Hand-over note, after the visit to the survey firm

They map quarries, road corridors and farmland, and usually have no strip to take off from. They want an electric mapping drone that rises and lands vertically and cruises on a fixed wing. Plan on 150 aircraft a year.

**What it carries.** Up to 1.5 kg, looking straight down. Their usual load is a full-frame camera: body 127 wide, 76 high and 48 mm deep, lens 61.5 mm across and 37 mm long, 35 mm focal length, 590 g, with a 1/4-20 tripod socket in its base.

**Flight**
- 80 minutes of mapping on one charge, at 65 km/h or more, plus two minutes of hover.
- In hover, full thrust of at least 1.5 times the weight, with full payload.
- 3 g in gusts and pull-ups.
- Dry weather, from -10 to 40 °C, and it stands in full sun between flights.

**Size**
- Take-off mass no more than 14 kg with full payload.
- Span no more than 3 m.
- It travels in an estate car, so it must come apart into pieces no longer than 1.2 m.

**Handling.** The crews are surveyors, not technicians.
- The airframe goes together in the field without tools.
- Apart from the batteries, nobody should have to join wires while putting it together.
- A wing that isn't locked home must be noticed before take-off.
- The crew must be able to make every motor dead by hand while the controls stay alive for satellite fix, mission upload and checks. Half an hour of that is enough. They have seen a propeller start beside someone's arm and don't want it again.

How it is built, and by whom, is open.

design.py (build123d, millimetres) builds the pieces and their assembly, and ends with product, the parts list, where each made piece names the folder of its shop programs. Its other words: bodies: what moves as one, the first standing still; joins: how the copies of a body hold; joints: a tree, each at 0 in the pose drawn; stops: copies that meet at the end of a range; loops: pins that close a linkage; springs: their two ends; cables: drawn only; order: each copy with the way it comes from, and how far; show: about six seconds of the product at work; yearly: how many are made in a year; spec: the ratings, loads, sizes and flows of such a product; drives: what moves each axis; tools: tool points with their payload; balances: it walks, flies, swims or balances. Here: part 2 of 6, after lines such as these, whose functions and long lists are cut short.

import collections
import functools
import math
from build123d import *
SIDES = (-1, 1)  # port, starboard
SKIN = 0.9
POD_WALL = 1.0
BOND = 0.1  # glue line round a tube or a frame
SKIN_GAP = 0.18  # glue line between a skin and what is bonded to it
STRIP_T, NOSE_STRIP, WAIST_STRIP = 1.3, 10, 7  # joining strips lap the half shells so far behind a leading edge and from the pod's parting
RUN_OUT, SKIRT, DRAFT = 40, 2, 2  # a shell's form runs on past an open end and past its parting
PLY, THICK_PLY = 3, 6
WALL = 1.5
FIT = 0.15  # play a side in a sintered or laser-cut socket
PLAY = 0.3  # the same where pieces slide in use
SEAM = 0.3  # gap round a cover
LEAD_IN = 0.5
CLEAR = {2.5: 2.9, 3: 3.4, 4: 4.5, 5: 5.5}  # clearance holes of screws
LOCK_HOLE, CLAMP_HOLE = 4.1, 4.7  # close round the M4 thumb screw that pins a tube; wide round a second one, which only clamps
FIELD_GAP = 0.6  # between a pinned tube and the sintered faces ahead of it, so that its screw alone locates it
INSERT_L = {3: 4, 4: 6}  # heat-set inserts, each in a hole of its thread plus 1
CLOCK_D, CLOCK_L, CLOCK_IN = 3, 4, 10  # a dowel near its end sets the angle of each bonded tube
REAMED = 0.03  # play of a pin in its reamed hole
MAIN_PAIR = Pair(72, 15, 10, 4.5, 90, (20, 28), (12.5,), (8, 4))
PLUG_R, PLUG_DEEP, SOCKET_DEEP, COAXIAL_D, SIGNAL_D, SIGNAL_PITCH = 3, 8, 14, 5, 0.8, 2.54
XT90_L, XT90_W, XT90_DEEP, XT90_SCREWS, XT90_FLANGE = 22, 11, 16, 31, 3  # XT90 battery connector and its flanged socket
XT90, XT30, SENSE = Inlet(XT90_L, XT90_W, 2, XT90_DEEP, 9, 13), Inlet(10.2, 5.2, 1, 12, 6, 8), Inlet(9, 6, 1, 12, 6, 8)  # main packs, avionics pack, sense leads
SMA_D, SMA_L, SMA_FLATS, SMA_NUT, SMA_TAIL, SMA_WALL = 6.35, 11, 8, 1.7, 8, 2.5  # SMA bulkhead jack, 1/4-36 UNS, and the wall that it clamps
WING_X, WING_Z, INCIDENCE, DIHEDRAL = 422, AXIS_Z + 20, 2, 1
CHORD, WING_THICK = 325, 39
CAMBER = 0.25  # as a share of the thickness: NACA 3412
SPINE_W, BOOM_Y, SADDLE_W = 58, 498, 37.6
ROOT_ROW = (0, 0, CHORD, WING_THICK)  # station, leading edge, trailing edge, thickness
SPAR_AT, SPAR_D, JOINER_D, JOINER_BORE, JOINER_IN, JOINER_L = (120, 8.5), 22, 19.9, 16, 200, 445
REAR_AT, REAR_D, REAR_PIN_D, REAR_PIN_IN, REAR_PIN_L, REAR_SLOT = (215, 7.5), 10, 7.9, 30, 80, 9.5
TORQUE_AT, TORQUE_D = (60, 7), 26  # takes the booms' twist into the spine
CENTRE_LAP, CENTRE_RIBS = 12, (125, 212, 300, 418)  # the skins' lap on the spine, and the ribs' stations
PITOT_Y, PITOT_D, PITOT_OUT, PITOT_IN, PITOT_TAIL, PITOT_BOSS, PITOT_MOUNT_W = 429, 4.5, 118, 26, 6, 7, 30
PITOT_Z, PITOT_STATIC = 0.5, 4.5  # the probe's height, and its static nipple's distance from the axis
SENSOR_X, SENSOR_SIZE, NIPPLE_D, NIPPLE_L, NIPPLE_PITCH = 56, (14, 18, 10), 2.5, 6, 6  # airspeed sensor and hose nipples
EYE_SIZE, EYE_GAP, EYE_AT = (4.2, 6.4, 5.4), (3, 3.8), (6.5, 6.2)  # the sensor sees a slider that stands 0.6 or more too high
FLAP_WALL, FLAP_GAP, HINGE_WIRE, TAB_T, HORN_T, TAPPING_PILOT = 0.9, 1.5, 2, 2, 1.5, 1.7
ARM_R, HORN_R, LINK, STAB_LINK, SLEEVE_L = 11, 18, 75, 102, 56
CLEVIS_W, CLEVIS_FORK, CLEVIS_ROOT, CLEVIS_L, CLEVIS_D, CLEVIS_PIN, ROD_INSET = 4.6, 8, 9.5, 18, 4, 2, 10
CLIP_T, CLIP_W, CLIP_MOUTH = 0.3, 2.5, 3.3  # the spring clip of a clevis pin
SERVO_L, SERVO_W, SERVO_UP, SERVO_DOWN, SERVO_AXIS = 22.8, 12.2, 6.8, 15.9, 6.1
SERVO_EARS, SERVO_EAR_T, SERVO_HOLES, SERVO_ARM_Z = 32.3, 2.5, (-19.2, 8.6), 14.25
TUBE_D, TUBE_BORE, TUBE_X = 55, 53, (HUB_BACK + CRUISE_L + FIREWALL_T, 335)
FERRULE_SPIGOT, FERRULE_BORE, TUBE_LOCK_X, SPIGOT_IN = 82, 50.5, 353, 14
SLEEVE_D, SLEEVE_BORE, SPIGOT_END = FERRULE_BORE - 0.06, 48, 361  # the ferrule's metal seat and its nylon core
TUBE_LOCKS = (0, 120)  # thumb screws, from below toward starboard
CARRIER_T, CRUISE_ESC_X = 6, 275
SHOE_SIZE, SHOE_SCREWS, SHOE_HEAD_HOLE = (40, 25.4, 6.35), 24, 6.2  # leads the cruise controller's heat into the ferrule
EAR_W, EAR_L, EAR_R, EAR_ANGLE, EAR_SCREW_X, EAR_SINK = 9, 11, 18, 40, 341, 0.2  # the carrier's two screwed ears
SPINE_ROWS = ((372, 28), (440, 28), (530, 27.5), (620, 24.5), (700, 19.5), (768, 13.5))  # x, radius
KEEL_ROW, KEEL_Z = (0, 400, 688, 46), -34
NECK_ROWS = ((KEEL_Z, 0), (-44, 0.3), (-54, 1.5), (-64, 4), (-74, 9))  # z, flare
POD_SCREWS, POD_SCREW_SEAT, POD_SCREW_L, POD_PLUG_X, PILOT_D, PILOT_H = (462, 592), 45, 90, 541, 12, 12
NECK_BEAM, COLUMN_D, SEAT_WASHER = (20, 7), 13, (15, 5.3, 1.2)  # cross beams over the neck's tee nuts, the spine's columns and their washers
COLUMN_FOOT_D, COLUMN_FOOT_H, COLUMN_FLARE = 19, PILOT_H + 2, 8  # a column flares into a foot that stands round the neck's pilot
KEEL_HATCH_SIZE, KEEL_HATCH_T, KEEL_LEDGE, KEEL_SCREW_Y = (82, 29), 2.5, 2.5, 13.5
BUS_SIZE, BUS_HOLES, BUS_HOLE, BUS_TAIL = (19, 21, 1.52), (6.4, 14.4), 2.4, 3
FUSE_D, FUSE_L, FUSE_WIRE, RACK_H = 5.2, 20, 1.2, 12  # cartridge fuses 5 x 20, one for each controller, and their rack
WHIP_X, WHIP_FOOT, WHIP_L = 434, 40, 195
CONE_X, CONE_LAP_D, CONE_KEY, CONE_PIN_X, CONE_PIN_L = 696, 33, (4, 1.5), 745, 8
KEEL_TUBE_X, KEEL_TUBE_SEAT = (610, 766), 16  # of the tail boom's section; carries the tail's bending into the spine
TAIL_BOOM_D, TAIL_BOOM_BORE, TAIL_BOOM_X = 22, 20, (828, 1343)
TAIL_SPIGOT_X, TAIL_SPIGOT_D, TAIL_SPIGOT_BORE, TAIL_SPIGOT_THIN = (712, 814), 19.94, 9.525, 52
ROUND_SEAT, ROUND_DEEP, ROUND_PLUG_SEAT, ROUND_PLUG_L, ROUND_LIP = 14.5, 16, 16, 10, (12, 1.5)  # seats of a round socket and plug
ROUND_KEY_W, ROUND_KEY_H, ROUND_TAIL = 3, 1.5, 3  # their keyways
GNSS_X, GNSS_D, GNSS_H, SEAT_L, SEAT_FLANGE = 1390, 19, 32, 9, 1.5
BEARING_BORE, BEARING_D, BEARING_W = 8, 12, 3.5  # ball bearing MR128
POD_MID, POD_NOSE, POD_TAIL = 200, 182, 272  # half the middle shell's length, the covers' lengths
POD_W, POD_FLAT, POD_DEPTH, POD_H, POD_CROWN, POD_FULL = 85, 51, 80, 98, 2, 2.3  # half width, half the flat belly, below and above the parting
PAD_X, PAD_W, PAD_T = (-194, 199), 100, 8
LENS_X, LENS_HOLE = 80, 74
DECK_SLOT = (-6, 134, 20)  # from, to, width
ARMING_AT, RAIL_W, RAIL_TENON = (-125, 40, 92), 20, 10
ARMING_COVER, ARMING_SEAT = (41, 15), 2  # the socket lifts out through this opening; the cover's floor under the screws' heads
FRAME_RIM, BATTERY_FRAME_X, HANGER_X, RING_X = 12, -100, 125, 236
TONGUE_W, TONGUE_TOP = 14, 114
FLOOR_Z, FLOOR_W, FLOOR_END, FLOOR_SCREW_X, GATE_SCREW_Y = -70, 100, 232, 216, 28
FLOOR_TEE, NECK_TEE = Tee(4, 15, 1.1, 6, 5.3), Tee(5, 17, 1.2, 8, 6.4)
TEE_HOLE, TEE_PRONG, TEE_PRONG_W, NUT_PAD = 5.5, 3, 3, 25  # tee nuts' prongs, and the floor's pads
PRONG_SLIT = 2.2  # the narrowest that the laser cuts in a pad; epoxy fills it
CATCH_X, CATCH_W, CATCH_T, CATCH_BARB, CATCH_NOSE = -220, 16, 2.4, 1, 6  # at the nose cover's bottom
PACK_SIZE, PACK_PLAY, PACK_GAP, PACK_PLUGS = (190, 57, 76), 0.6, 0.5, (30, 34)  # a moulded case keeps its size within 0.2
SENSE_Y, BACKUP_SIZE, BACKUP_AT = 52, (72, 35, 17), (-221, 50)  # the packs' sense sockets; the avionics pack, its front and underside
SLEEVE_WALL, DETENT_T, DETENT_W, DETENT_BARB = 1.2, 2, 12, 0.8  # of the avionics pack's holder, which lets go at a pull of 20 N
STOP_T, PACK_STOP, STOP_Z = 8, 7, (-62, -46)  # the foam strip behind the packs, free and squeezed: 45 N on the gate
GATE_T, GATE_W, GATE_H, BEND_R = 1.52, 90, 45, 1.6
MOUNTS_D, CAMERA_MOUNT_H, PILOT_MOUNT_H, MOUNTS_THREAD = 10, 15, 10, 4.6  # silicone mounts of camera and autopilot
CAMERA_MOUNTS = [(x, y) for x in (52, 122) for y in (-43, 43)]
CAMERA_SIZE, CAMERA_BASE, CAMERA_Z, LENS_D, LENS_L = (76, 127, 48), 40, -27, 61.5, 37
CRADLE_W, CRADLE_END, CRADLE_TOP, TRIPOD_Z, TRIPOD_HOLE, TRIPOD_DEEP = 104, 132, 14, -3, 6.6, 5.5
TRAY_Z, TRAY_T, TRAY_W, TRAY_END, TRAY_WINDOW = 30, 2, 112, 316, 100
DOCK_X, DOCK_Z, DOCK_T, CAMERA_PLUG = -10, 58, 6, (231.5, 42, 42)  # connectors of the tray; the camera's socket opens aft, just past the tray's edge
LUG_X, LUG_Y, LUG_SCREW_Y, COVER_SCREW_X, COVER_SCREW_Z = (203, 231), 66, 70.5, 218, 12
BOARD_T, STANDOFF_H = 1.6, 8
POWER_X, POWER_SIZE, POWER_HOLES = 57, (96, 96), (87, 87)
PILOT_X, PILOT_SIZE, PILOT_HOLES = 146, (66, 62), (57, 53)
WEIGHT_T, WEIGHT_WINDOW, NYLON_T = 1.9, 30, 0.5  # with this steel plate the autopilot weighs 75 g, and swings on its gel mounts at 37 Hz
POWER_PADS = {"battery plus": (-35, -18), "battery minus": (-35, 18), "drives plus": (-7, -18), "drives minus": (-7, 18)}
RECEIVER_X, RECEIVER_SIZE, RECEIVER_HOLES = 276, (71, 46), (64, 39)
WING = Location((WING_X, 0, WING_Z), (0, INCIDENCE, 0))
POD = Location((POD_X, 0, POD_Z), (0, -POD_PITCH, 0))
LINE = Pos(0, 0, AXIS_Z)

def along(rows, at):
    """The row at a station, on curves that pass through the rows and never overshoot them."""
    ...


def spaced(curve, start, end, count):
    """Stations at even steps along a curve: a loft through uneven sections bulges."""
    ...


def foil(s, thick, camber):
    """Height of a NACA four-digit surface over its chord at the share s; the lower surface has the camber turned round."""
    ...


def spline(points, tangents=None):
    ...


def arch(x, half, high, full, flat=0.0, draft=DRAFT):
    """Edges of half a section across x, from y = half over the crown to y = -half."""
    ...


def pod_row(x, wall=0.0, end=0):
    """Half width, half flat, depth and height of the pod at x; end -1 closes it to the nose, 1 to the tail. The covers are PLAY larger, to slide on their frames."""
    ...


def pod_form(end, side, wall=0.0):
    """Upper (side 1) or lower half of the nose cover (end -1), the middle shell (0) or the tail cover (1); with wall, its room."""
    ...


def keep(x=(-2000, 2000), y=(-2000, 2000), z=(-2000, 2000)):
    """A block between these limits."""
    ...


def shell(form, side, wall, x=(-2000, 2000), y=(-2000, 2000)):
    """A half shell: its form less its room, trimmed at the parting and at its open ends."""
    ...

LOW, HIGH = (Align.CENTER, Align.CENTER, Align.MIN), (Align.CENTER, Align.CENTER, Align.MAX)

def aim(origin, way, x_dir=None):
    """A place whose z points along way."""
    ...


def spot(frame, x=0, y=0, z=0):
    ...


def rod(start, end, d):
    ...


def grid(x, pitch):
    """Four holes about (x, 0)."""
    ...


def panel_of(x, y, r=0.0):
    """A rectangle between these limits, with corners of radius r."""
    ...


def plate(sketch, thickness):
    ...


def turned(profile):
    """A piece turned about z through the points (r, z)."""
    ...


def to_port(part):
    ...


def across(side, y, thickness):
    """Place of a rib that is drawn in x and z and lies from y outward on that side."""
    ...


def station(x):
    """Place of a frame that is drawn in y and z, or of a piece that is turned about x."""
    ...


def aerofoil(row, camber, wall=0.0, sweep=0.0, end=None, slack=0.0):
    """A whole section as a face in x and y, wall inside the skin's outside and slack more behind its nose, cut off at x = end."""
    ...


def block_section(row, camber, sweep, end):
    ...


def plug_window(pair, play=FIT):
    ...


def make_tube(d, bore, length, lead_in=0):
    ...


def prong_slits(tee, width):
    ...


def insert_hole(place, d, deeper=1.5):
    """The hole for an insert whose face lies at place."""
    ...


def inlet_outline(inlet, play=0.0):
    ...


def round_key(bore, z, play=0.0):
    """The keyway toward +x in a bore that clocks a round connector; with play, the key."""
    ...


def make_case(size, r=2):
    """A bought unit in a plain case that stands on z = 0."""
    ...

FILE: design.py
def make_avionics_pack():
    with BuildPart() as pack:
        Box(*BACKUP_SIZE, align=(Align.MIN, Align.CENTER, Align.MIN))
        fillet(pack.edges().filter_by(Axis.X), 2)
    return pack.part


def make_latch_sensor():
    """Its slot opens toward -z, and runs along x."""
    with BuildPart() as sensor:
        Box(*EYE_SIZE, align=LOW)
        Box(EYE_SIZE[0], *EYE_GAP, align=LOW, mode=Mode.SUBTRACT)
    return sensor.part


def make_bearing_ring(outer):
    middle = (BEARING_BORE + BEARING_D) / 2
    return make_tube(BEARING_D, middle + 0.1, BEARING_W) if outer else make_tube(middle - 0.1, BEARING_BORE, BEARING_W)


def make_servo():
    """The ears' underside on z = 0, the output on the z axis, the long end toward -x."""
    with BuildPart() as case:
        add(keep((SERVO_AXIS - SERVO_L, SERVO_AXIS), (-SERVO_W / 2, SERVO_W / 2), (-SERVO_DOWN, SERVO_UP)))
        fillet(case.edges().filter_by(Axis.Z), 0.6)
        with Locations((SERVO_AXIS - SERVO_L / 2, 0, 0)):
            Box(SERVO_EARS, SERVO_W - 1.2, SERVO_EAR_T, align=LOW)
        with Locations(*[(x, 0) for x in SERVO_HOLES]):
            Cylinder(1.2, SERVO_EAR_T, align=LOW, mode=Mode.SUBTRACT)
        add([rod((0, 0, SERVO_UP), (0, 0, SERVO_UP + 4), 11.6), rod((-6.6, 0, SERVO_UP), (-6.6, 0, SERVO_UP + 4), 5.6)])
        add(rod((0, 0, SERVO_UP - 2), (0, 0, SERVO_UP + 4), 4.9), mode=Mode.SUBTRACT)
    return case.part


def make_servo_arm():
    """Output shaft with its arm along x; the arm's middle plane is z = 0."""
    with BuildPart() as arm:
        with BuildSketch(Plane.XY.offset(-HORN_T / 2)):
            Circle(3.6)
            Polygon((0, -3), (ARM_R, -2.2), (ARM_R, 2.2), (0, 3), align=None)
            with Locations((ARM_R, 0)):
                Circle(2.2)
                Circle((CLEVIS_PIN + REAMED) / 2, mode=Mode.SUBTRACT)
        extrude(amount=HORN_T)
        add([rod((0, 0, 0), (0, 0, -3.2), 7.2), rod((0, 0, 0), (0, 0, SERVO_UP - 1.9 - SERVO_ARM_Z), 4.8), rod((0, 0, 0), (0, 0, 1.7), 3.6)])
    return arm.part


def make_clevis():
    """Pin on the z axis, barrel toward +x."""
    half = CLEVIS_W / 2
    with BuildPart() as clevis:
        with BuildSketch():
            add(panel_of((-half, CLEVIS_ROOT), (-half, half)))
            fillet(vertices().group_by(Axis.X)[0], 2)
        extrude(amount=half, both=True)
        add(rod((CLEVIS_FORK, 0, 0), (CLEVIS_L, 0, 0), CLEVIS_D))
        add([keep((-3, CLEVIS_FORK), z=(-HORN_T / 2 - FIT, HORN_T / 2 + FIT)), rod((0, 0, -3), (0, 0, 3), CLEVIS_PIN + 0.02),
             rod((CLEVIS_FORK + 1, 0, 0), (CLEVIS_L, 0, 0), 2)], mode=Mode.SUBTRACT)
    return clevis.part


def make_clevis_pin():
    """Drawn in its clevis: a spring strip runs from the pin's head to a clip that snaps round the barrel."""
    top, clip = CLEVIS_W / 2, CLEVIS_ROOT + 0.2
    with BuildPart() as pin:
        with BuildSketch(Plane.YZ.offset(clip)):
            Circle(CLEVIS_D / 2 + CLIP_T)
            Rectangle(1.6, top + CLIP_T, align=(Align.CENTER, Align.MIN))
            Circle(CLEVIS_D / 2 + 0.02, mode=Mode.SUBTRACT)
            Rectangle(CLIP_MOUTH, CLEVIS_D, align=(Align.CENTER, Align.MAX), mode=Mode.SUBTRACT)
        extrude(amount=CLIP_W)
        add([Pos(0, 0, top) * plate(panel_of((-1.6, clip + CLIP_W), (-1.6, 1.6), 1), CLIP_T), rod((0, 0, -top), (0, 0, top), CLEVIS_PIN)])
    return pin.part


def make_antenna_jack():
    """The wall's outside is z = 0; the hexagon bears on its inside, and the lead is crimped in the tail."""
    with BuildPart() as jack:
        add([rod((0, 0, -SMA_WALL - SMA_TAIL), (0, 0, -SMA_WALL), 4.3), rod((0, 0, -SMA_WALL), (0, 0, SMA_L - SMA_WALL), SMA_D)])
        with BuildSketch(Plane.XY.offset(-SMA_WALL)):
            RegularPolygon(SMA_FLATS / 2, 6, major_radius=False)
        extrude(amount=-2)
        add(Pos(0, 0, SMA_L - SMA_WALL - 2) * make_tube(4.6, 1.3, 2), mode=Mode.SUBTRACT)  # between shield and centre contact
    return jack.part


def jack_hole(place, depth):
    """The hole for a jack under the face at place; a hexagon pocket keeps it from turning."""
    with BuildPart() as hole:
        with BuildSketch(Plane.XY.offset(-SMA_WALL)):
            RegularPolygon(SMA_FLATS / 2 + FIT, 6, major_radius=False)
        extrude(amount=SMA_WALL - depth)
        Cylinder(SMA_D / 2 + FIT, 3 * SMA_WALL)
    return place * hole.part


def make_whip():
    """Drawn on its jack."""
    floor, foot = SMA_L - SMA_WALL, SMA_NUT + PLAY
    return turned([(0, floor), (SMA_D / 2, floor), (SMA_D / 2, foot), (5.5, foot), (5.5, 16), (3.6, 26), (3, WHIP_L - 2), (1.5, WHIP_L), (0, WHIP_L)])


def make_gnss_antenna():
    """Drawn on its jack; its foot covers the nut."""
    with BuildPart() as antenna:
        Cylinder(GNSS_D / 2, GNSS_H, align=LOW)
        fillet(antenna.edges().group_by(Axis.Z)[-1], 5)
        Cylinder(5, SMA_NUT + PLAY, align=LOW, mode=Mode.SUBTRACT)
        Cylinder(SMA_D / 2, SMA_L - SMA_WALL, align=LOW, mode=Mode.SUBTRACT)
    return antenna.part


def make_pitot():
    """Total pressure leaves by the nipple on the axis, static pressure by the one beside it toward +x."""
    with BuildPart() as probe:
        add(turned([(0.6, -PITOT_OUT), (1.2, -PITOT_OUT), (PITOT_D / 2, 5 - PITOT_OUT), (PITOT_D / 2, PITOT_IN),
                    (NIPPLE_D / 2, PITOT_IN), (NIPPLE_D / 2, PITOT_IN + NIPPLE_L), (0.6, PITOT_IN + NIPPLE_L)]))
        add([keep((1, PITOT_STATIC + 1.5), (-1.5, 1.5), (PITOT_IN - PITOT_TAIL + 1, PITOT_IN - 1)),
             rod((PITOT_STATIC, 0, PITOT_IN - 2), (PITOT_STATIC, 0, PITOT_IN + NIPPLE_L), NIPPLE_D)])
    return probe.part


def make_camera():
    """The lens mount's face on z = 0, looking toward -z; the base is toward -x."""
    with BuildPart() as camera:
        top = CAMERA_SIZE[0] - CAMERA_BASE
        extrude(panel_of((-CAMERA_BASE, top), (-CAMERA_SIZE[1] / 2, CAMERA_SIZE[1] / 2), 5), amount=CAMERA_SIZE[2])
        with BuildSketch(Plane.XY.offset(8)):
            Polygon((top, -24), (top + 18, -13), (top + 18, 13), (top, 24), align=None)  # viewfinder
        extrude(amount=CAMERA_SIZE[2] - 8)
        extrude(panel_of((4 - CAMERA_BASE, top - 6), (36, CAMERA_SIZE[1] / 2), 8), amount=-14)  # grip
        add(turned([(0, 0), (LENS_D / 2, 0), (LENS_D / 2, -24), (LENS_D / 2 - 2, -26), (LENS_D / 2 - 2, -LENS_L), (24, -LENS_L), (13, 4 - LENS_L), (0, 3 - LENS_L)][::-1]))
        add(rod((-CAMERA_BASE, 0, TRIPOD_Z - CAMERA_Z), (TRIPOD_DEEP - CAMERA_BASE, 0, TRIPOD_Z - CAMERA_Z), 6.35), mode=Mode.SUBTRACT)  # 1/4-20 tripod socket, ISO 1222
    return camera.part


def make_airspeed_sensor():
    """Lies on z = 0, with its two nipples toward -y."""
    with BuildPart() as sensor:
        add(make_case(SENSOR_SIZE, 1.5))
        add([rod((x, 0, SENSOR_SIZE[2] / 2), (x, -SENSOR_SIZE[1] / 2 - NIPPLE_L, SENSOR_SIZE[2] / 2), NIPPLE_D) for x in (-NIPPLE_PITCH / 2, NIPPLE_PITCH / 2)])
    return sensor.part


def make_receiver():
    with BuildPart() as receiver:
        add(bare_board(RECEIVER_SIZE, RECEIVER_HOLES))
        with Locations((0, 0, BOARD_T)):
            Box(RECEIVER_SIZE[0] - 20, RECEIVER_SIZE[1] - 8, 6, align=LOW)  # screening can
    return receiver.part


# Pod

def pod_half(end, side):
    limits = {-1: (-1000, -POD_MID - SEAM), 0: (-POD_MID, POD_MID), 1: (POD_MID + SEAM, 1000)}[end]
    return shell(functools.partial(pod_form, end), side, POD_WALL, x=limits)


def on_cover(x, z=None, side=1):
    """A place on a cover's outside, with its z outward: on the crown, or at the height z on that side."""
    def point(u, v):
        half, _, _, high = pod_row(u, 0, math.copysign(1, x))
        if z is None:
            return Vector(u, v, high)
        return Vector(u, side * (half - math.tan(math.radians(DRAFT)) * (z + v)) * (1 - ((z + v) / high) ** POD_FULL) ** (1 / POD_FULL), z + v)
    normal = (point(x + 1, 0) - point(x - 1, 0)).cross(point(x, 1) - point(x, -1))
    return aim(point(x, 0), normal if z is None else normal * -side)


NOSE_SCREW = on_cover(-COVER_SCREW_X)
TAIL_SCREWS = {s: on_cover(COVER_SCREW_X, COVER_SCREW_Z, s) for s in SIDES}
UNDER_COVER = Pos(0, 0, -POD_WALL - BOND)


def lens_window():
    return Pos(LENS_X, 0) * Face(Wire.make_circle(LENS_HOLE / 2))


def make_belly_shell():
    with BuildPart() as belly:
        add(pod_half(0, -1))
        extrude(lens_window(), amount=-POD_H, mode=Mode.SUBTRACT)
    return belly.part


def arming_window(play=0.0):
    with BuildSketch() as window:
        with Locations(ARMING_AT[:2]):
            RectangleRounded(*[size + 2 * play for size in ARMING_COVER], 3 + play)
    return window.sketch


def deck_cuts():
    return [panel_of(DECK_SLOT[:2], (-DECK_SLOT[2] / 2, DECK_SLOT[2] / 2), 3), arming_window(SEAM)]


def make_deck_shell():
    with BuildPart() as deck:
        add(pod_half(0, 1))
        add([plate(cut, 120) for cut in deck_cuts()], mode=Mode.SUBTRACT)
    return deck.part


def cover_top(end, screws):
    with BuildPart() as cover:
        add(pod_half(end, 1))
        add([rod(spot(p, z=3), spot(p, z=-4), CLEAR[4]) for p in screws], mode=Mode.SUBTRACT)
    return cover.part


def make_nose_cover_top():
    return cover_top(-1, [NOSE_SCREW])


def make_nose_cover_bottom():
    return pod_half(-1, -1)


def make_tail_cover_top():
    return cover_top(1, TAIL_SCREWS.values())


def make_tail_cover_bottom():
    return pod_half(1, -1)


def make_belly_pad():
    with BuildPart() as pad:
        with BuildSketch():
            add(panel_of((PAD_X[0] + 1.1 * PAD_W / 2, PAD_X[1]), (-PAD_W / 2, PAD_W / 2)))
            fillet(vertices().group_by(Axis.X)[-1], 4)
            with Locations((PAD_X[0] + 1.1 * PAD_W / 2, 0)):
                Ellipse(1.1 * PAD_W / 2, PAD_W / 2)
            with Locations((LENS_X, 0)):
                Circle(LENS_HOLE / 2, mode=Mode.SUBTRACT)
        extrude(amount=PAD_T)
    return pad.part


def pod_section(x, inset=0.0, end=0):
    """The inside of the middle shell or of a cover at x as a face in y and z, less the glue line and inset."""
    half, flat, depth, high = pod_row(x, POD_WALL + BOND, end)
    edges = arch(0, half - inset, high - inset, POD_FULL) + arch(0, half - inset, inset - depth, POD_FULL, flat - inset / 4)
    return station(0).inverse() * Face(Wire(edges))


def waist(x, end=0):
    """y of a joining strip's outside at the parting and at its edges, and of its inside."""
    def widths(u):
        half, flat, depth, high = pod_row(u, POD_WALL + SKIN_GAP, end)
        drawn = half - math.tan(math.radians(DRAFT)) * WAIST_STRIP
        return half, min(a + (drawn - a) * (1 - (WAIST_STRIP / h) ** POD_FULL) ** (1 / POD_FULL) for a, h in ((0, high), (flat, depth)))
    return *widths(x), widths(x)[1] - STRIP_T * math.hypot(1, widths(x + 0.5)[1] - widths(x - 0.5)[1])


def waist_strip(end, start, stop):
    """Laps the pod's parting to starboard; turned over, it serves to port."""
    wires = []
    for x in spaced(lambda v: (v, waist(v, end)[0]), start, stop, 9):
        middle, edge, inside = waist(x, end)
        wires.append(Wire.make_polygon([(x, middle, 0), *[(x, y, s * WAIST_STRIP) for y, s in ((edge, 1), (inside, 1), (inside, -1), (edge, -1))]]))
    with BuildPart() as strip:
        add(Solid.make_loft(wires))
    return strip.part


def make_waist_strip():
    reach = POD_MID - THICK_PLY / 2 - LEAD_IN
    return waist_strip(0, -reach, reach)


def make_nose_cover_strip():
    return waist_strip(-1, 10 - POD_MID - POD_NOSE, -RING_X - PLY - LEAD_IN)


def make_tail_cover_strip():
    return waist_strip(1, RING_X + PLY + LEAD_IN, POD_MID + POD_TAIL - 22)


def waist_notches(x):
    inside = min(waist(x + d)[2] for d in (0, PLY)) - BOND
    return [panel_of((s * inside, s * POD_W), (-WAIST_STRIP - FIT, WAIST_STRIP + FIT)) for s in SIDES]


def floor_notch(top):
    return panel_of((-FLOOR_W / 2 - FIT, FLOOR_W / 2 + FIT), (FLOOR_Z - PLY, top))


def upper_window(x, half, sill):
    with BuildSketch() as window:
        add(pod_section(x, FRAME_RIM))
        add(panel_of((-half, half), (sill, 200), 4), mode=Mode.INTERSECT)
    return window.sketch


def battery_ring(x):
    half = PACK_SIZE[1] + PACK_GAP / 2 + PACK_PLAY
    with BuildSketch() as ring:
        add(pod_section(x))
        add([panel_of((-half, half), (FLOOR_Z - 0.5, FLOOR_Z + PACK_SIZE[2] + PACK_PLAY), 1), floor_notch(FLOOR_Z)], mode=Mode.SUBTRACT)
    return ring.sketch


def payload_ring(x):
    with BuildSketch() as window:
        add(pod_section(x, FRAME_RIM))
        add(panel_of((-100, 100), (-100, TRAY_Z - 6)), mode=Mode.INTERSECT)
    with BuildSketch() as ring:
        add(pod_section(x))
        add([window.sketch, floor_notch(FLOOR_Z + 14), upper_window(x, TRAY_WINDOW / 2, 0),
             panel_of((-TRAY_W / 2 - PLAY, TRAY_W / 2 + PLAY), (TRAY_Z, TRAY_Z + TRAY_T + 2 * PLAY))], mode=Mode.SUBTRACT)
    return ring.sketch


def tongue():
    """Reaches through the deck into the neck, and hangs the pod from it."""
    return panel_of((-TONGUE_W / 2, TONGUE_W / 2), (POD_H - 8, TONGUE_TOP), 1)


RAIL_Z = ARMING_AT[2] - XT90_DEEP - THICK_PLY


def rail_mortise(rim=FIT):
    y, half = ARMING_AT[1], RAIL_TENON / 2 + rim
    return panel_of((y - half, y + half), (RAIL_Z - rim, RAIL_Z + THICK_PLY + rim))


def make_arming_rail():
    """Tenoned into front frame and battery frame; takes the push and pull on the arming socket."""
    (x, y, _), front = ARMING_AT, -POD_MID + THICK_PLY / 2
    with BuildPart() as rail:
        with BuildSketch():
            add([panel_of((front, BATTERY_FRAME_X), (y - RAIL_W / 2, y + RAIL_W / 2)),
                 panel_of((front - THICK_PLY, BATTERY_FRAME_X + PLY), (y - RAIL_TENON / 2, y + RAIL_TENON / 2))])
            with Locations((x, y)):
                SlotOverall(XT90_L - 3, XT90_W - 4, mode=Mode.SUBTRACT)
                with GridLocations(XT90_SCREWS, 0, 2, 1):
                    Circle(CLEAR[3] / 2, mode=Mode.SUBTRACT)
        extrude(amount=THICK_PLY)
    return rail.part


def make_nut_keeper():
    """Bonded under the rail; keeps the arming socket's nuts in place and from turning."""
    with BuildPart() as keeper:
        with BuildSketch():
            RectangleRounded(XT90_SCREWS + 14, RAIL_W, 3)
            SlotOverall(XT90_L - 3, XT90_W - 4, mode=Mode.SUBTRACT)
            with GridLocations(XT90_SCREWS, 0, 2, 1):
                RegularPolygon(5.5 / 2 + BOND, 6, major_radius=False, mode=Mode.SUBTRACT)
        extrude(amount=PLY)
    return keeper.part


ARMING_FLANGE_Z = ARMING_AT[2] - XT90_DEEP + XT90_FLANGE


def make_arming_cover():
    """Flush in the deck. Its two screws clamp the socket's flange on the rail; with them out, cover and socket lift out on the slack of the leads."""
    x, y, _ = ARMING_AT
    with BuildPart() as cover:
        add(Pos(0, 0, ARMING_FLANGE_Z) * plate(arming_window(), POD_H))
        add(pod_form(0, 1), mode=Mode.INTERSECT)
        add(Pos(x, y, ARMING_FLANGE_Z) * plate(inlet_outline(XT90, FIT), POD_H), mode=Mode.SUBTRACT)
        with Locations((x, y, POD_H)), GridLocations(XT90_SCREWS, 0, 2, 1):
            CounterBoreHole(CLEAR[3] / 2, 3.2, POD_H - ARMING_FLANGE_Z - ARMING_SEAT, POD_H - ARMING_FLANGE_Z)
    return cover.part


def holder_section(grow):
    """Round the avionics pack, drawn in y and z."""
    _, width, height = BACKUP_SIZE
    return panel_of((-width / 2 - grow, width / 2 + grow), (BACKUP_AT[1] - grow, BACKUP_AT[1] + height + grow), 2 + grow)


def make_pack_holder():
    """Bonded in the front frame; two arms snap over the avionics pack's front edges."""
    (length, width, height), (front, floor) = BACKUP_SIZE, BACKUP_AT
    face, side = -POD_MID - THICK_PLY / 2, width / 2 + FIT
    barb = side - FIT - DETENT_BARB
    with BuildPart() as holder:
        add([station(face) * plate(holder_section(FIT + SLEEVE_WALL), front + length + FIT + SLEEVE_WALL - face), station(face - WALL) * plate(holder_section(FIT + 3), WALL)])
        add([station(front) * plate(holder_section(FIT), length + FIT), plate(panel_of((face + 14, front + length - 8), (-11, 11), 4), POD_H)], mode=Mode.SUBTRACT)
        with BuildSketch(Plane.XY.offset(floor + (height - DETENT_W) / 2)):
            Polygon((face - 1, side), (face - 1, side + DETENT_T), (front - 4, side + DETENT_T), (front - 4, side + 0.5), (front - 1.5, barb),
                    (front - FIT - DETENT_BARB, barb), (front, side), align=None)
            mirror(about=Plane.XZ)
        extrude(amount=DETENT_W)
    return holder.part


PACK_INLETS = [*[(XT90, s * PACK_PLUGS[0]) for s in SIDES], *[(SENSE, s * SENSE_Y) for s in SIDES], (XT30, 0)]


def make_front_frame():
    with BuildPart() as frame:
        with BuildSketch():
            add(battery_ring(-POD_MID - THICK_PLY / 2))
            add([Pos(y, PACK_PLUGS[1]) * inlet_outline(inlet, FIT) for inlet, y in PACK_INLETS], mode=Mode.SUBTRACT)
            add([holder_section(2 * FIT + SLEEVE_WALL), rail_mortise()], mode=Mode.SUBTRACT)
        extrude(amount=THICK_PLY)
    return frame.part


def make_battery_frame():
    with BuildPart() as frame:
        with BuildSketch():
            add(battery_ring(BATTERY_FRAME_X))
            add([upper_window(BATTERY_FRAME_X, 62, TRAY_Z - 8) - rail_mortise(8), rail_mortise(), *waist_notches(BATTERY_FRAME_X)], mode=Mode.SUBTRACT)
        extrude(amount=PLY)
    return frame.part


def make_bulkhead():
    with BuildPart() as frame:
        with BuildSketch():
            add([pod_section(PLY), tongue()])
            add([floor_notch(FLOOR_Z + PLY + 2 * PLAY), upper_window(PLY, TRAY_WINDOW / 2, TRAY_Z), *waist_notches(0)], mode=Mode.SUBTRACT)
            with Locations((0, -26)), GridLocations(62, 0, 2, 1):
                Circle(19, mode=Mode.SUBTRACT)
        extrude(amount=PLY)
    return frame.part


def make_hanger_frame():
    with BuildPart() as frame:
        with BuildSketch():
            add([payload_ring(HANGER_X + PLY), tongue()])
            add(waist_notches(HANGER_X), mode=Mode.SUBTRACT)
        extrude(amount=PLY)
    return frame.part


def make_rear_frame():
    return plate(payload_ring(POD_MID + THICK_PLY / 2), THICK_PLY)


def cover_ring(x, end, *notches):
    with BuildPart() as ring:
        with BuildSketch():
            add(pod_section(x, 0, end))
            add([pod_section(x, FRAME_RIM - 3, end), *notches], mode=Mode.SUBTRACT)
        extrude(amount=PLY)
    return ring.part


CATCH_TOP = FLOOR_Z - PLY - PLAY


def make_nose_ring():
    return cover_ring(-RING_X - PLY, -1, panel_of((-CATCH_W / 2 - BOND, CATCH_W / 2 + BOND), (-POD_DEPTH, CATCH_TOP + BOND)))


def make_tail_ring():
    return cover_ring(RING_X + PLY, 1)


GATE_SCREWS, SLED_SCREW = [(-FLOOR_SCREW_X, s * GATE_SCREW_Y) for s in SIDES], (FLOOR_SCREW_X, 0)


def make_floor():
    with BuildPart() as floor:
        with BuildSketch():
            RectangleRounded(2 * FLOOR_END, FLOOR_W, 8)
            with Locations((LENS_X, 0)):
                Circle(LENS_HOLE / 2, mode=Mode.SUBTRACT)
            with Locations((-150, 0), (-50, 0), (163, 0)):
                RectangleRounded(52, 60, 12, mode=Mode.SUBTRACT)
            with Locations(*GATE_SCREWS, SLED_SCREW):
                Circle(TEE_HOLE / 2, mode=Mode.SUBTRACT)
            add(panel_of((CATCH_X + 0.2, CATCH_X + CATCH_NOSE), (-CATCH_W / 2 - LEAD_IN, CATCH_W / 2 + LEAD_IN)), mode=Mode.SUBTRACT)  # for the nose cover's catch
        extrude(amount=PLY)
    return floor.part


def make_nut_pad():
    """Doubles the floor under a tee nut, whose prongs key into the four slits."""
    with BuildPart() as pad:
        with BuildSketch():
            RectangleRounded(NUT_PAD, NUT_PAD, 3)
            Circle(TEE_HOLE / 2, mode=Mode.SUBTRACT)
            add(prong_slits(FLOOR_TEE, PRONG_SLIT), mode=Mode.SUBTRACT)
        extrude(amount=PLY)
    return pad.part


def make_battery_stop():
    return plate(panel_of((-PACK_SIZE[1], PACK_SIZE[1]), STOP_Z, 4), STOP_T)


def angle(length, width, height):
    """A bracket bent from sheet: its foot runs from x = 0 to length on z = 0, and its upright's inner face is x = 0."""
    with BuildPart() as bracket:
        with BuildSketch(Plane.XZ):
            Polygon((length, 0), (length, GATE_T), (0, GATE_T), (0, height), (-GATE_T, height), (-GATE_T, 0), align=None)
            fillet(vertices().sort_by_distance((0, GATE_T))[0], BEND_R)
            fillet(vertices().sort_by_distance((-GATE_T, 0))[0], BEND_R + GATE_T)
        extrude(amount=width / 2, both=True)
        fillet(bracket.edges().filter_by(Axis.Z).group_by(Axis.X)[-1] + bracket.edges().filter_by(Axis.X).group_by(Axis.Z)[-1], 4)
    return bracket.part


PACK_FRONT = -PACK_STOP - PACK_SIZE[0]
GATE_X = PACK_FRONT - GATE_T


def make_battery_gate():
    with BuildPart() as gate:
        add(angle(FLOOR_END - 2 + GATE_X, GATE_W, GATE_H))
        add([rod((GATE_X - x, y, -1), (GATE_X - x, y, 3), CLEAR[4]) for x, y in GATE_SCREWS], mode=Mode.SUBTRACT)
    return gate.part


CRADLE_X, CRADLE_Z = LENS_X - CAMERA_BASE, FLOOR_Z + PLY + CAMERA_MOUNT_H


def make_camera_cradle():
    with BuildPart() as cradle:
        add(angle(CRADLE_END - CRADLE_X, CRADLE_W, CRADLE_TOP - CRADLE_Z))
        with Locations((CAMERA_BASE, 0)):
            Cylinder(LENS_D / 2 + 1.75, 6, mode=Mode.SUBTRACT)
        with Locations(*[(x - CRADLE_X, y) for x, y in CAMERA_MOUNTS]):
            Cylinder(CLEAR[3] / 2, 6, mode=Mode.SUBTRACT)
        add(rod((-3, 0, TRIPOD_Z - CRADLE_Z), (1, 0, TRIPOD_Z - CRADLE_Z), TRIPOD_HOLE), mode=Mode.SUBTRACT)
    return cradle.part


def make_camera_sled():
    with BuildPart() as sled:
        with BuildSketch():
            add(panel_of((PLY, FLOOR_END), (FIT - FLOOR_W / 2, FLOOR_W / 2 - FIT), 6))
            add(panel_of((-2, 10), (-30, 30), 2))  # goes into the bulkhead's slot
            with Locations((LENS_X, 0)):
                Circle(LENS_HOLE / 2, mode=Mode.SUBTRACT)
            with Locations((168, 0)):
                RectangleRounded(56, 64, 12, mode=Mode.SUBTRACT)
            with Locations(SLED_SCREW):
                Circle(CLEAR[4] / 2, mode=Mode.SUBTRACT)
        extrude(amount=PLY)
        with Locations(*[aim((x, y, 0), (0, 0, -1)) for x, y in CAMERA_MOUNTS]):
            CounterSinkHole(CLEAR[3] / 2, 3.4, PLY, 90)
    return sled.part


TRAY_SCREWS = [(COVER_SCREW_X, s * LUG_SCREW_Y) for s in SIDES]
BOARD_HOLES = grid(POWER_X, POWER_HOLES) + grid(RECEIVER_X, RECEIVER_HOLES)
DOCK_HALF = MAIN_PAIR.length / 2 + 3


def make_avionics_tray():
    with BuildPart() as tray:
        with BuildSketch():
            add([panel_of((PLY + 1, LUG_X[1]), (-TRAY_W / 2, TRAY_W / 2), 5), panel_of((LUG_X[0], TRAY_END), (-30, 30), 4),
                 panel_of((DOCK_X + LEAD_IN, POWER_X), (-DOCK_HALF, DOCK_HALF), 2),
                 panel_of((LUG_X[0] + 2, LUG_X[1]), (-LUG_SCREW_Y - 5, LUG_SCREW_Y + 5), 5)])
            with Locations(*BOARD_HOLES, *grid(PILOT_X, PILOT_HOLES), *TRAY_SCREWS):
                Circle(CLEAR[3] / 2, mode=Mode.SUBTRACT)
            for x, pitch in ((POWER_X, POWER_HOLES), (PILOT_X, PILOT_HOLES), (RECEIVER_X, RECEIVER_HOLES)):
                with Locations((x, 0)):
                    RectangleRounded(pitch[0] - 14, pitch[1] - 6, 8, mode=Mode.SUBTRACT)
        extrude(amount=TRAY_T)
    return tray.part


TRAY_TOP, DOCK_TOP = TRAY_Z + TRAY_T, DOCK_Z + MAIN_PAIR.width / 2 + 3
DOCK = aim((DOCK_X, 0, DOCK_Z), (-1, 0, 0), (0, 1, 0))


def dock_window():
    return DOCK * Pos(0, 0, -PLUG_DEEP) * plate(plug_window(MAIN_PAIR), PLUG_DEEP + SOCKET_DEEP)


def make_plug_bracket():
    """Bonded on the tray's nose; its plug mates as the tray slides home."""
    front, half, toe = DOCK_X + LEAD_IN, DOCK_HALF, POWER_X - POWER_SIZE[0] / 2 - 2
    with BuildPart() as bracket:
        with BuildSketch(Plane.XZ):
            Polygon((front, TRAY_TOP), (toe, TRAY_TOP), (toe, TRAY_TOP + 2), (front + DOCK_T, DOCK_TOP), (front, DOCK_TOP), align=None)
        extrude(amount=half, both=True)
        add([keep((front + DOCK_T, toe), (2 - half, half - 2), (TRAY_TOP + 2, DOCK_TOP)), dock_window()], mode=Mode.SUBTRACT)
    return bracket.part


def make_socket_bracket():
    """Bonded on the bulkhead's front, astride the tray's nose."""
    half, foot = DOCK_HALF + 5, TRAY_Z - 22
    with BuildPart() as bracket:
        add(keep((DOCK_X - DOCK_T, 0), (-half, half), (foot, DOCK_TOP)))
        add([keep((DOCK_X, 0), (3.5 - half, half - 3.5), (TRAY_Z - LEAD_IN, DOCK_TOP)),
             keep((DOCK_X - DOCK_T, -3), (3.5 - half, half - 3.5), (foot, TRAY_Z - 3)), dock_window()], mode=Mode.SUBTRACT)
    return bracket.part

CAMERA_DOCK = aim(CAMERA_PLUG, (1, 0, 0), (0, 1, 0))


def make_camera_dock():
    """Bonded on the tray; its front wall takes the push on the camera's socket, and a keyway there clocks it."""
    (x, y, z), rear = CAMERA_PLUG, -ROUND_DEEP - ROUND_TAIL
    with BuildPart() as dock:
        add(keep((x + rear, x - 1), (y - 9, y + 9), (TRAY_TOP, z + 9)))
        add([CAMERA_DOCK * cut for cut in (rod((0, 0, -ROUND_DEEP), (0, 0, 1), ROUND_SEAT), rod((0, 0, rear - 1), (0, 0, 1), TAIL_SPIGOT_BORE),
                                           round_key(TAIL_SPIGOT_BORE, (rear - 1, 1 - ROUND_DEEP)))], mode=Mode.SUBTRACT)
    return dock.part


def make_camera_post():
    """Bonded on the sled's rear; carries the camera's plug up behind the tray. The lead comes back through its window."""
    x, y, z = CAMERA_PLUG
    face, back, foot = x + PLAY, x + PLAY + 8, FLOOR_Z + PLY
    with BuildPart() as post:
        with BuildSketch(Plane.XZ.offset(-y)):
            Polygon((x - 25, foot), (x + 2, foot), (back, foot + 6), (back, z + 10), (face, z + 10), (face, TRAY_Z - 12), (x - 25, foot + 7), align=None)
        extrude(amount=10, both=True)
        add([keep((x - 26, back - 4), (y - 7.5, y + 7.5), (foot + 5, TRAY_Z - 6)), keep((back - 5, back + 1), (y - 5, y + 5), (0, 20)),
             *[CAMERA_DOCK * Pos(0, 0, PLAY) * cut for cut in (rod((0, 0, -1), (0, 0, 9), ROUND_LIP[0]), rod((0, 0, ROUND_LIP[1]), (0, 0, 9), ROUND_PLUG_SEAT),
                                                               round_key(ROUND_LIP[0], (-1, ROUND_LIP[1])))]], mode=Mode.SUBTRACT)
    return post.part


def bare_board(size, holes, wires=()):
    with BuildPart() as board:
        with BuildSketch():
            RectangleRounded(*size, 3)
            with Locations(*grid(0, holes)):
                Circle(1.6, mode=Mode.SUBTRACT)
            for at in wires:
                with Locations(at):
                    Circle(2.2, mode=Mode.SUBTRACT)
        extrude(amount=BOARD_T)
    return board.part


def make_power_board():
    return bare_board(POWER_SIZE, POWER_HOLES, POWER_PADS.values())


def make_autopilot_board():
    return bare_board(PILOT_SIZE, PILOT_HOLES)


def make_autopilot_weight():
    with BuildPart() as weight:
        with BuildSketch():
            RectangleRounded(*PILOT_SIZE, 3)
            RectangleRounded(WEIGHT_WINDOW, WEIGHT_WINDOW, 4, mode=Mode.SUBTRACT)
            with Locations(*grid(0, PILOT_HOLES)):
                Circle(CLEAR[3] / 2, mode=Mode.SUBTRACT)
        extrude(amount=WEIGHT_T)
    return weight.part


def cover_room(x):
    """What lies inside a cover between two stations, less the glue line."""
    return Solid.make_loft([station(u) * pod_section(u, 0, math.copysign(1, u)).outer_wire() for u in (x[0], sum(x) / 2, x[1])])


def make_nose_lug():
    with BuildPart() as lug:
        add(keep((-LUG_X[0], -LUG_X[1]), (-12, 12), (POD_H - 22, POD_H)))
        add(cover_room((-LUG_X[1] - 1, 1 - LUG_X[0])), mode=Mode.INTERSECT)
        add(insert_hole(NOSE_SCREW * UNDER_COVER, 4, 3), mode=Mode.SUBTRACT)
    return lug.part


def make_cover_catch():
    """Bonded in the nose cover; its barb snaps up into the floor and holds the cover's lower edge. It lets go at a pull of 20 N."""
    root, rise, under = -RING_X - PLY, PLAY + CATCH_BARB, CATCH_TOP - CATCH_T
    with BuildPart() as catch:
        add(keep((root - 12, root), (-CATCH_W / 2, CATCH_W / 2), (-POD_DEPTH, CATCH_TOP + 5)))
        add(cover_room((root - 13, root + 1)), mode=Mode.INTERSECT)
        with BuildSketch(Plane.XZ):
            Polygon((root - 2, under), (CATCH_X + CATCH_NOSE, under), (CATCH_X + CATCH_NOSE, CATCH_TOP - 0.6), (CATCH_X + rise + 0.5, CATCH_TOP + rise),
                    (CATCH_X + rise, CATCH_TOP + rise), (CATCH_X, CATCH_TOP), (root - 2, CATCH_TOP), align=None)
        extrude(amount=CATCH_W / 2, both=True)
    return catch.part


@functools.cache
def make_starboard_tail_lug():
    with BuildPart() as lug:
        add(keep(LUG_X, (LUG_Y, POD_W), (2, TRAY_Z)))
        add(cover_room((LUG_X[0] - 1, LUG_X[1] + 1)), mode=Mode.INTERSECT)
        add([insert_hole(TAIL_SCREWS[1] * UNDER_COVER, 4, 3), insert_hole(Pos(*TRAY_SCREWS[1], TRAY_Z), 3)], mode=Mode.SUBTRACT)
    return lug.part


def make_port_tail_lug():
    return to_port(make_starboard_tail_lug())


def keel_outline(z, flare=0.0):
    """Plan of the neck and of the spine's keel."""
    _, le, te, thick = KEEL_ROW
    points = [Vector(le - flare + (te - le + 2 * flare) * (k / 12) ** 2, foil((k / 12) ** 2, thick + 2 * flare, 0) + (3 + flare / 2) * (k / 12) ** 8, z) for k in range(13)]
    points = [Vector(p.X, -p.Y, z) for p in points[:0:-1]] + points
    return Wire([spline(points), Edge.make_line(points[-1], points[0])])


POD_ON_LINE = LINE.inverse() * POD
POD_PLUG = Pos(POD_PLUG_X, 0, KEEL_Z)
NECK_NUTS = [Pos(x, 0, KEEL_Z - NECK_BEAM[1]) * Rot(180, 0, 45) for x in POD_SCREWS]


def make_neck():
    """The pod hangs on two tee nuts under its cross beams; the thumb screws only squeeze beam, keel and column together."""
    with BuildPart() as neck:
        form = Solid.make_loft([keel_outline(z, flare) for z, flare in NECK_ROWS])
        room = Solid.make_loft([keel_outline(z - 3, flare - 2) for z, flare in NECK_ROWS])
        add(form)
        add(room, mode=Mode.SUBTRACT)
        for x in (0, HANGER_X):  # cross walls with a slot for each frame's tongue
            add((POD_ON_LINE * keep((x - 2.5, x + PLY + 2.5), (-TONGUE_W / 2 - 2.5, TONGUE_W / 2 + 2.5), (POD_H - 5, TONGUE_TOP + 14))) & keep(z=(-100, KEEL_Z - 1)))
            add(POD_ON_LINE * keep((x - BOND, x + PLY + BOND), (-TONGUE_W / 2 - FIT, TONGUE_W / 2 + FIT), (0, TONGUE_TOP + 0.5)), mode=Mode.SUBTRACT)
        for x in POD_SCREWS:
            add(Pos(0, 0, -NECK_BEAM[1]) * Solid.extrude(Face(keel_outline(KEEL_Z, -1)), (0, 0, NECK_BEAM[1] - 1)) & keep((x - NECK_BEAM[0] / 2, x + NECK_BEAM[0] / 2)))
            add(rod((x, 0, KEEL_Z - 1), (x, 0, KEEL_Z + PILOT_H), PILOT_D))
        chamfer(neck.edges().group_by(Axis.Z)[-1], LEAD_IN)
        add(POD_PLUG * Pos(0, 0, -PLUG_DEEP) * plate(plug_window(MAIN_PAIR, 2), PLUG_DEEP - 1))
        add([POD_PLUG * Pos(0, 0, -12) * plate(plug_window(MAIN_PAIR), 14), POD_ON_LINE * Pos(0, 0, BOND) * pod_form(0, 1)], mode=Mode.SUBTRACT)
        for nut in NECK_NUTS:
            add([rod(nut.position, spot(nut, z=-depth), d) for depth, d in ((NECK_TEE.height, NECK_TEE.barrel + 2 * FIT), (NECK_BEAM[1] + PILOT_H, CLEAR[5]))], mode=Mode.SUBTRACT)
            extrude(nut * Rot(180, 0, 0) * prong_slits(NECK_TEE, NECK_TEE.t + 2 * FIT), amount=TEE_PRONG + LEAD_IN, dir=(0, 0, 1), mode=Mode.SUBTRACT)
    return neck.part


# Centre wing

WING_ON_LINE = LINE.inverse() * WING
CARRIER_X = TUBE_X[1] - FIELD_GAP
TUBE_PLUG, TUBE_SOCKET = station(CARRIER_X), station(TUBE_X[1])
SPIGOT_D = SLEEVE_BORE - 2 * BOND
EAR_TURNS = [Rot(0, 0, s * EAR_ANGLE - 90) for s in SIDES]  # about the thrust line, drawn as z
CENTRE_RIB = (ROOT_ROW, CAMBER, 0, 0.93 * CHORD)  # row, camber, sweep, rear end
WING_TUBES = ((SPAR_AT, SPAR_D), (REAR_AT, REAR_D), (TORQUE_AT, TORQUE_D))
KEEL_SCREWS = [(0, s * KEEL_SCREW_Y) for s in SIDES]


def ears(play=0.0):
    """The carrier's ears, from the plane of its plug; they key it to the spigot."""
    return [turn * keep((EAR_R - play, TUBE_D), (-EAR_W / 2 - play, EAR_W / 2 + play), (-CARRIER_T, EAR_L + play)) for turn in EAR_TURNS]


def ear_screws(r, x=EAR_SCREW_X):
    return [turn * aim((r, 0, x), (1, 0, 0)) for turn in EAR_TURNS]


def lock_screws(r):
    return [Rot(0, 0, turn - 90) * aim((r, 0, TUBE_LOCK_X), (1, 0, 0)) for turn in TUBE_LOCKS]


def lock_holes(r):
    return list(zip(lock_screws(r), (LOCK_HOLE, CLAMP_HOLE)))


def shoe_screws(r):
    return [aim((0, r, CRUISE_ESC_X + s * SHOE_SCREWS / 2), (0, 1, 0)) for s in SIDES]


def upright(x, r, d=CLOCK_D + REAMED):
    """A hole from above, through a wall of radius r round the x axis."""
    return rod((x, 0, 0), (x, 0, r + 1), d)


def spine_hull(wall, start, end):
    rows = [along(SPINE_ROWS, x) for x in spaced(lambda v: (v,), start, end, 9)]
    return Solid.make_loft([Wire.make_circle(r - wall, Plane((x, 0, 0), x_dir=(0, 0, -1), z_dir=(1, 0, 0))) for x, r in rows])


def wing_strip(half, wall=0.0, end=None):
    return WING_ON_LINE * across(1, -half, 2 * half) * plate(aerofoil(ROOT_ROW, CAMBER, wall, end=end), 2 * half)


def spanwise(at, d, half):
    return rod((at[0], -half, at[1]), (at[0], half, at[1]), d)


@functools.cache
def spine_form():
    return spine_hull(0, SPINE_ROWS[0][0], SPINE_ROWS[-1][0]) + wing_strip(SPINE_W / 2)


def keel_hatch_outline(play=0.0):
    with BuildSketch() as outline:
        RectangleRounded(*[size + 2 * play for size in KEEL_HATCH_SIZE], 6)
        with Locations(*KEEL_SCREWS):
            Circle(4.5 + play)
    return outline.sketch


def keel_opening():
    with BuildSketch() as opening:
        RectangleRounded(*[size - 2 * KEEL_LEDGE for size in KEEL_HATCH_SIZE], 3)
        with Locations(*KEEL_SCREWS):
            Circle(4, mode=Mode.SUBTRACT)
    return opening.sketch


def cone_key(play=0.0):
    width, high = CONE_KEY
    return keep((CONE_X - SPIGOT_IN + 1 - 3 * play, CONE_X + 1), (-width / 2 - play, width / 2 + play), (-CONE_LAP_D / 2 - high - play, 1 - CONE_LAP_D / 2))


def make_spine():
    """Joins wing, motor tube, tail cone and pod."""
    front, lap, half, tube = SPINE_ROWS[0][0], CONE_X - SPIGOT_IN, SPINE_W / 2, KEEL_TUBE_X[0]
    rooms = [spine_hull(WALL, front + SPIGOT_IN + 2, lap - 5), wing_strip(half - WALL, WALL, 0.75 * CHORD), Solid.extrude(Face(keel_outline(KEEL_Z + 3, -2)), (0, 0, 22))]
    bulkheads = [keep((tube - 2, tube + 1)), rod((tube, 0, 0), (tube + KEEL_TUBE_SEAT, 0, 0), TAIL_BOOM_D + 4), keep((lap - 10, CONE_X))]  # hold the keel tube
    flange = block_section(ROOT_ROW, CAMBER, 0, CONE_X - WING_X - 2) - aerofoil(ROOT_ROW, CAMBER, SKIN + SKIN_GAP + WALL, end=0.8 * CHORD)
    foot = turned([(0, 1), (COLUMN_FOOT_D / 2, 1), (COLUMN_FOOT_D / 2, COLUMN_FOOT_H), (COLUMN_D / 2, COLUMN_FOOT_H + COLUMN_FLARE), (0, COLUMN_FOOT_H + COLUMN_FLARE)])
    with BuildPart() as spine:
        add([spine_form() & keep((front, CONE_X)), Solid.extrude(Face(keel_outline(KEEL_Z)), (0, 0, 26))])
        add([*[room.cut(*bulkheads) for room in rooms], rod((front, 0, 0), (front + SPIGOT_IN + 3, 0, 0), SLEEVE_D - 4),
             rod((front - 1, 0, 0), (front + SPIGOT_IN, 0, 0), SLEEVE_D + 2 * BOND)], mode=Mode.SUBTRACT)
        add([WING_ON_LINE * across(s, half - 1, CENTRE_LAP + 1) * plate(flange, CENTRE_LAP + 1) for s in SIDES])  # the skins lap on these
        add([WING_ON_LINE * spanwise(at, d + 2 * WALL + 1, half - 0.5) for at, d in WING_TUBES])
        for x in POD_SCREWS:  # columns from the thumb screws' seats down to the keel
            add([rod((x, 0, KEEL_Z + 1), (x, 0, POD_SCREW_SEAT - 1), COLUMN_D), rod((x, 0, POD_SCREW_SEAT - 12), (x, 0, POD_SCREW_SEAT), SEAT_WASHER[0]),
                 Pos(x, 0, KEEL_Z) * foot])
        add([rod((WHIP_X, 0, 22), (WHIP_X, 0, WHIP_FOOT), 14), POD_PLUG * Pos(0, 0, 1) * plate(keel_hatch_outline(1), KEEL_HATCH_T + 1.5),
             *[POD_PLUG * rod((x, y, 1), (x, y, KEEL_HATCH_T + INSERT_L[3] + 3), 8.4) for x, y in KEEL_SCREWS]])
        add([WING_ON_LINE * spanwise(at, d + 2 * BOND, half + 1) for at, d in WING_TUBES], mode=Mode.SUBTRACT)
        add([*[rod((x, 0, KEEL_Z - 1), (x, 0, 60), CLEAR[5]) for x in POD_SCREWS],
             *[rod((x, 0, KEEL_Z - 1), (x, 0, KEEL_Z + PILOT_H + 0.3), PILOT_D + 2 * PLAY) for x in POD_SCREWS],
             POD_PLUG * Pos(0, 0, -1) * plate(keel_hatch_outline(FIT), KEEL_HATCH_T + 1), POD_PLUG * plate(keel_opening(), SOCKET_DEEP),
             *[insert_hole(POD_PLUG * Pos(x, y, KEEL_HATCH_T) * Rot(180, 0, 0), 3) for x, y in KEEL_SCREWS], jack_hole(Pos(WHIP_X, 0, WHIP_FOOT), 20),
             rod((lap - 1, 0, 0), (CONE_X + 1, 0, 0), CONE_LAP_D + 2 * BOND), cone_key(FIT),
             rod((tube, 0, 0), (lap, 0, 0), TAIL_BOOM_D + 2 * BOND), rod((tube - 3, 0, 0), (tube, 0, 0), TAIL_BOOM_BORE),
             WING_ON_LINE * across(1, -half - 1, SPINE_W + 2) * plate(panel_of((138, 162), (0, 18), 5), SPINE_W + 2)], mode=Mode.SUBTRACT)
    return spine.part


def make_keel_hatch():
    """Screwed under the spine; the pod's socket and the bus bars come out with it, on the slack of their leads."""
    with BuildPart() as hatch:
        extrude(keel_hatch_outline(), amount=KEEL_HATCH_T)
        extrude(plug_window(MAIN_PAIR, WALL), amount=SOCKET_DEEP - 5)
        extrude(plug_window(MAIN_PAIR), amount=SOCKET_DEEP, mode=Mode.SUBTRACT)
        with Locations(*[aim((x, y, 0), (0, 0, -1)) for x, y in KEEL_SCREWS]):
            CounterSinkHole(CLEAR[3] / 2, 3.4, KEEL_HATCH_T, 90)
    return hatch.part


BUS_X = sum(MAIN_PAIR.power) / 2
FUSE_PLACES = [(column * BUS_HOLES[0] - BUS_X, side * BUS_HOLES[1] / 2) for column, side in ((-1, -1), (0, -1), (1, -1), (0, 1), (1, 1))]  # cruise; port, starboard rotors


def make_bus_bar():
    """Soldered on two power pins of the pod's socket; each controller's fuse or return lead has a hole of its own."""
    with BuildPart() as bar:
        with BuildSketch():
            RectangleRounded(*BUS_SIZE[:2], 2)
            with Locations(*[(x - BUS_X, 0) for x in MAIN_PAIR.power]):
                Circle(MAIN_PAIR.pin / 2 + BOND, mode=Mode.SUBTRACT)
            with GridLocations(*BUS_HOLES, 3, 2):
                Circle(BUS_HOLE / 2, mode=Mode.SUBTRACT)
        extrude(amount=BUS_SIZE[2])
    return bar.part


def make_fuse():
    """Stands on its lower cap; the upper wire is soldered to the controller's lead and sleeved."""
    with BuildPart() as fuse:
        Cylinder(FUSE_D / 2, FUSE_L, align=LOW)
        Cylinder(FUSE_WIRE / 2, BUS_SIZE[2], align=HIGH)
    return fuse.part


def make_fuse_rack():
    """Bonded on the plus bar, astride the socket's pins; holds the fuses upright and apart."""
    with BuildPart() as rack:
        with BuildSketch():
            RectangleRounded(2 * BUS_HOLES[0] + FUSE_D + 2.2, BUS_HOLES[1] + FUSE_D + 2.2, 3)
            with GridLocations(*BUS_HOLES, 3, 2):
                Circle(FUSE_D / 2 + FIT, mode=Mode.SUBTRACT)
        extrude(amount=RACK_H)
        add([keep(y=(-3.2, 3.2), z=z) for z in ((0, BUS_TAIL), (BUS_TAIL + WALL, RACK_H))], mode=Mode.SUBTRACT)  # for the pins, and for the leads that pass
    return rack.part


def make_tail_cone():
    """Keyed into the spine's rear end, and bonded on the keel tube."""
    lap, rear, r, seat, spigot = CONE_X - SPIGOT_IN, SPINE_ROWS[-1][0], CONE_LAP_D / 2, TAIL_BOOM_D / 2 + BOND, TAIL_SPIGOT_D / 2 + BOND
    with BuildPart() as cone:
        add([spine_form() & keep((CONE_X, rear)), station(0) * turned([(0, lap), (r - LEAD_IN, lap), (r, lap + LEAD_IN), (r, CONE_X + 1), (0, CONE_X + 1)]), cone_key()])
        add([station(0) * turned([(0, lap), (r - 2, lap), (r - 2, TAIL_SPIGOT_X[0]), (seat, CONE_PIN_X - 10), (seat, KEEL_TUBE_X[1]), (spigot, KEEL_TUBE_X[1]), (spigot, rear), (0, rear)]),
             upright(CONE_PIN_X, r, CLOCK_D + 2 * BOND)], mode=Mode.SUBTRACT)
    return cone.part


def tube_sleeve_profile():
    front, end, r, bore = TUBE_X[1], SPINE_ROWS[0][0] + SPIGOT_IN, SLEEVE_D / 2, SLEEVE_BORE / 2
    return [(bore, front), (r - LEAD_IN, front), (r, front + LEAD_IN), (r, end - LEAD_IN), (r - LEAD_IN, end), (bore, end)]


def ear_slots():
    return [Pos(0, 0, TUBE_X[1]) * ear for ear in ears(PLAY)]
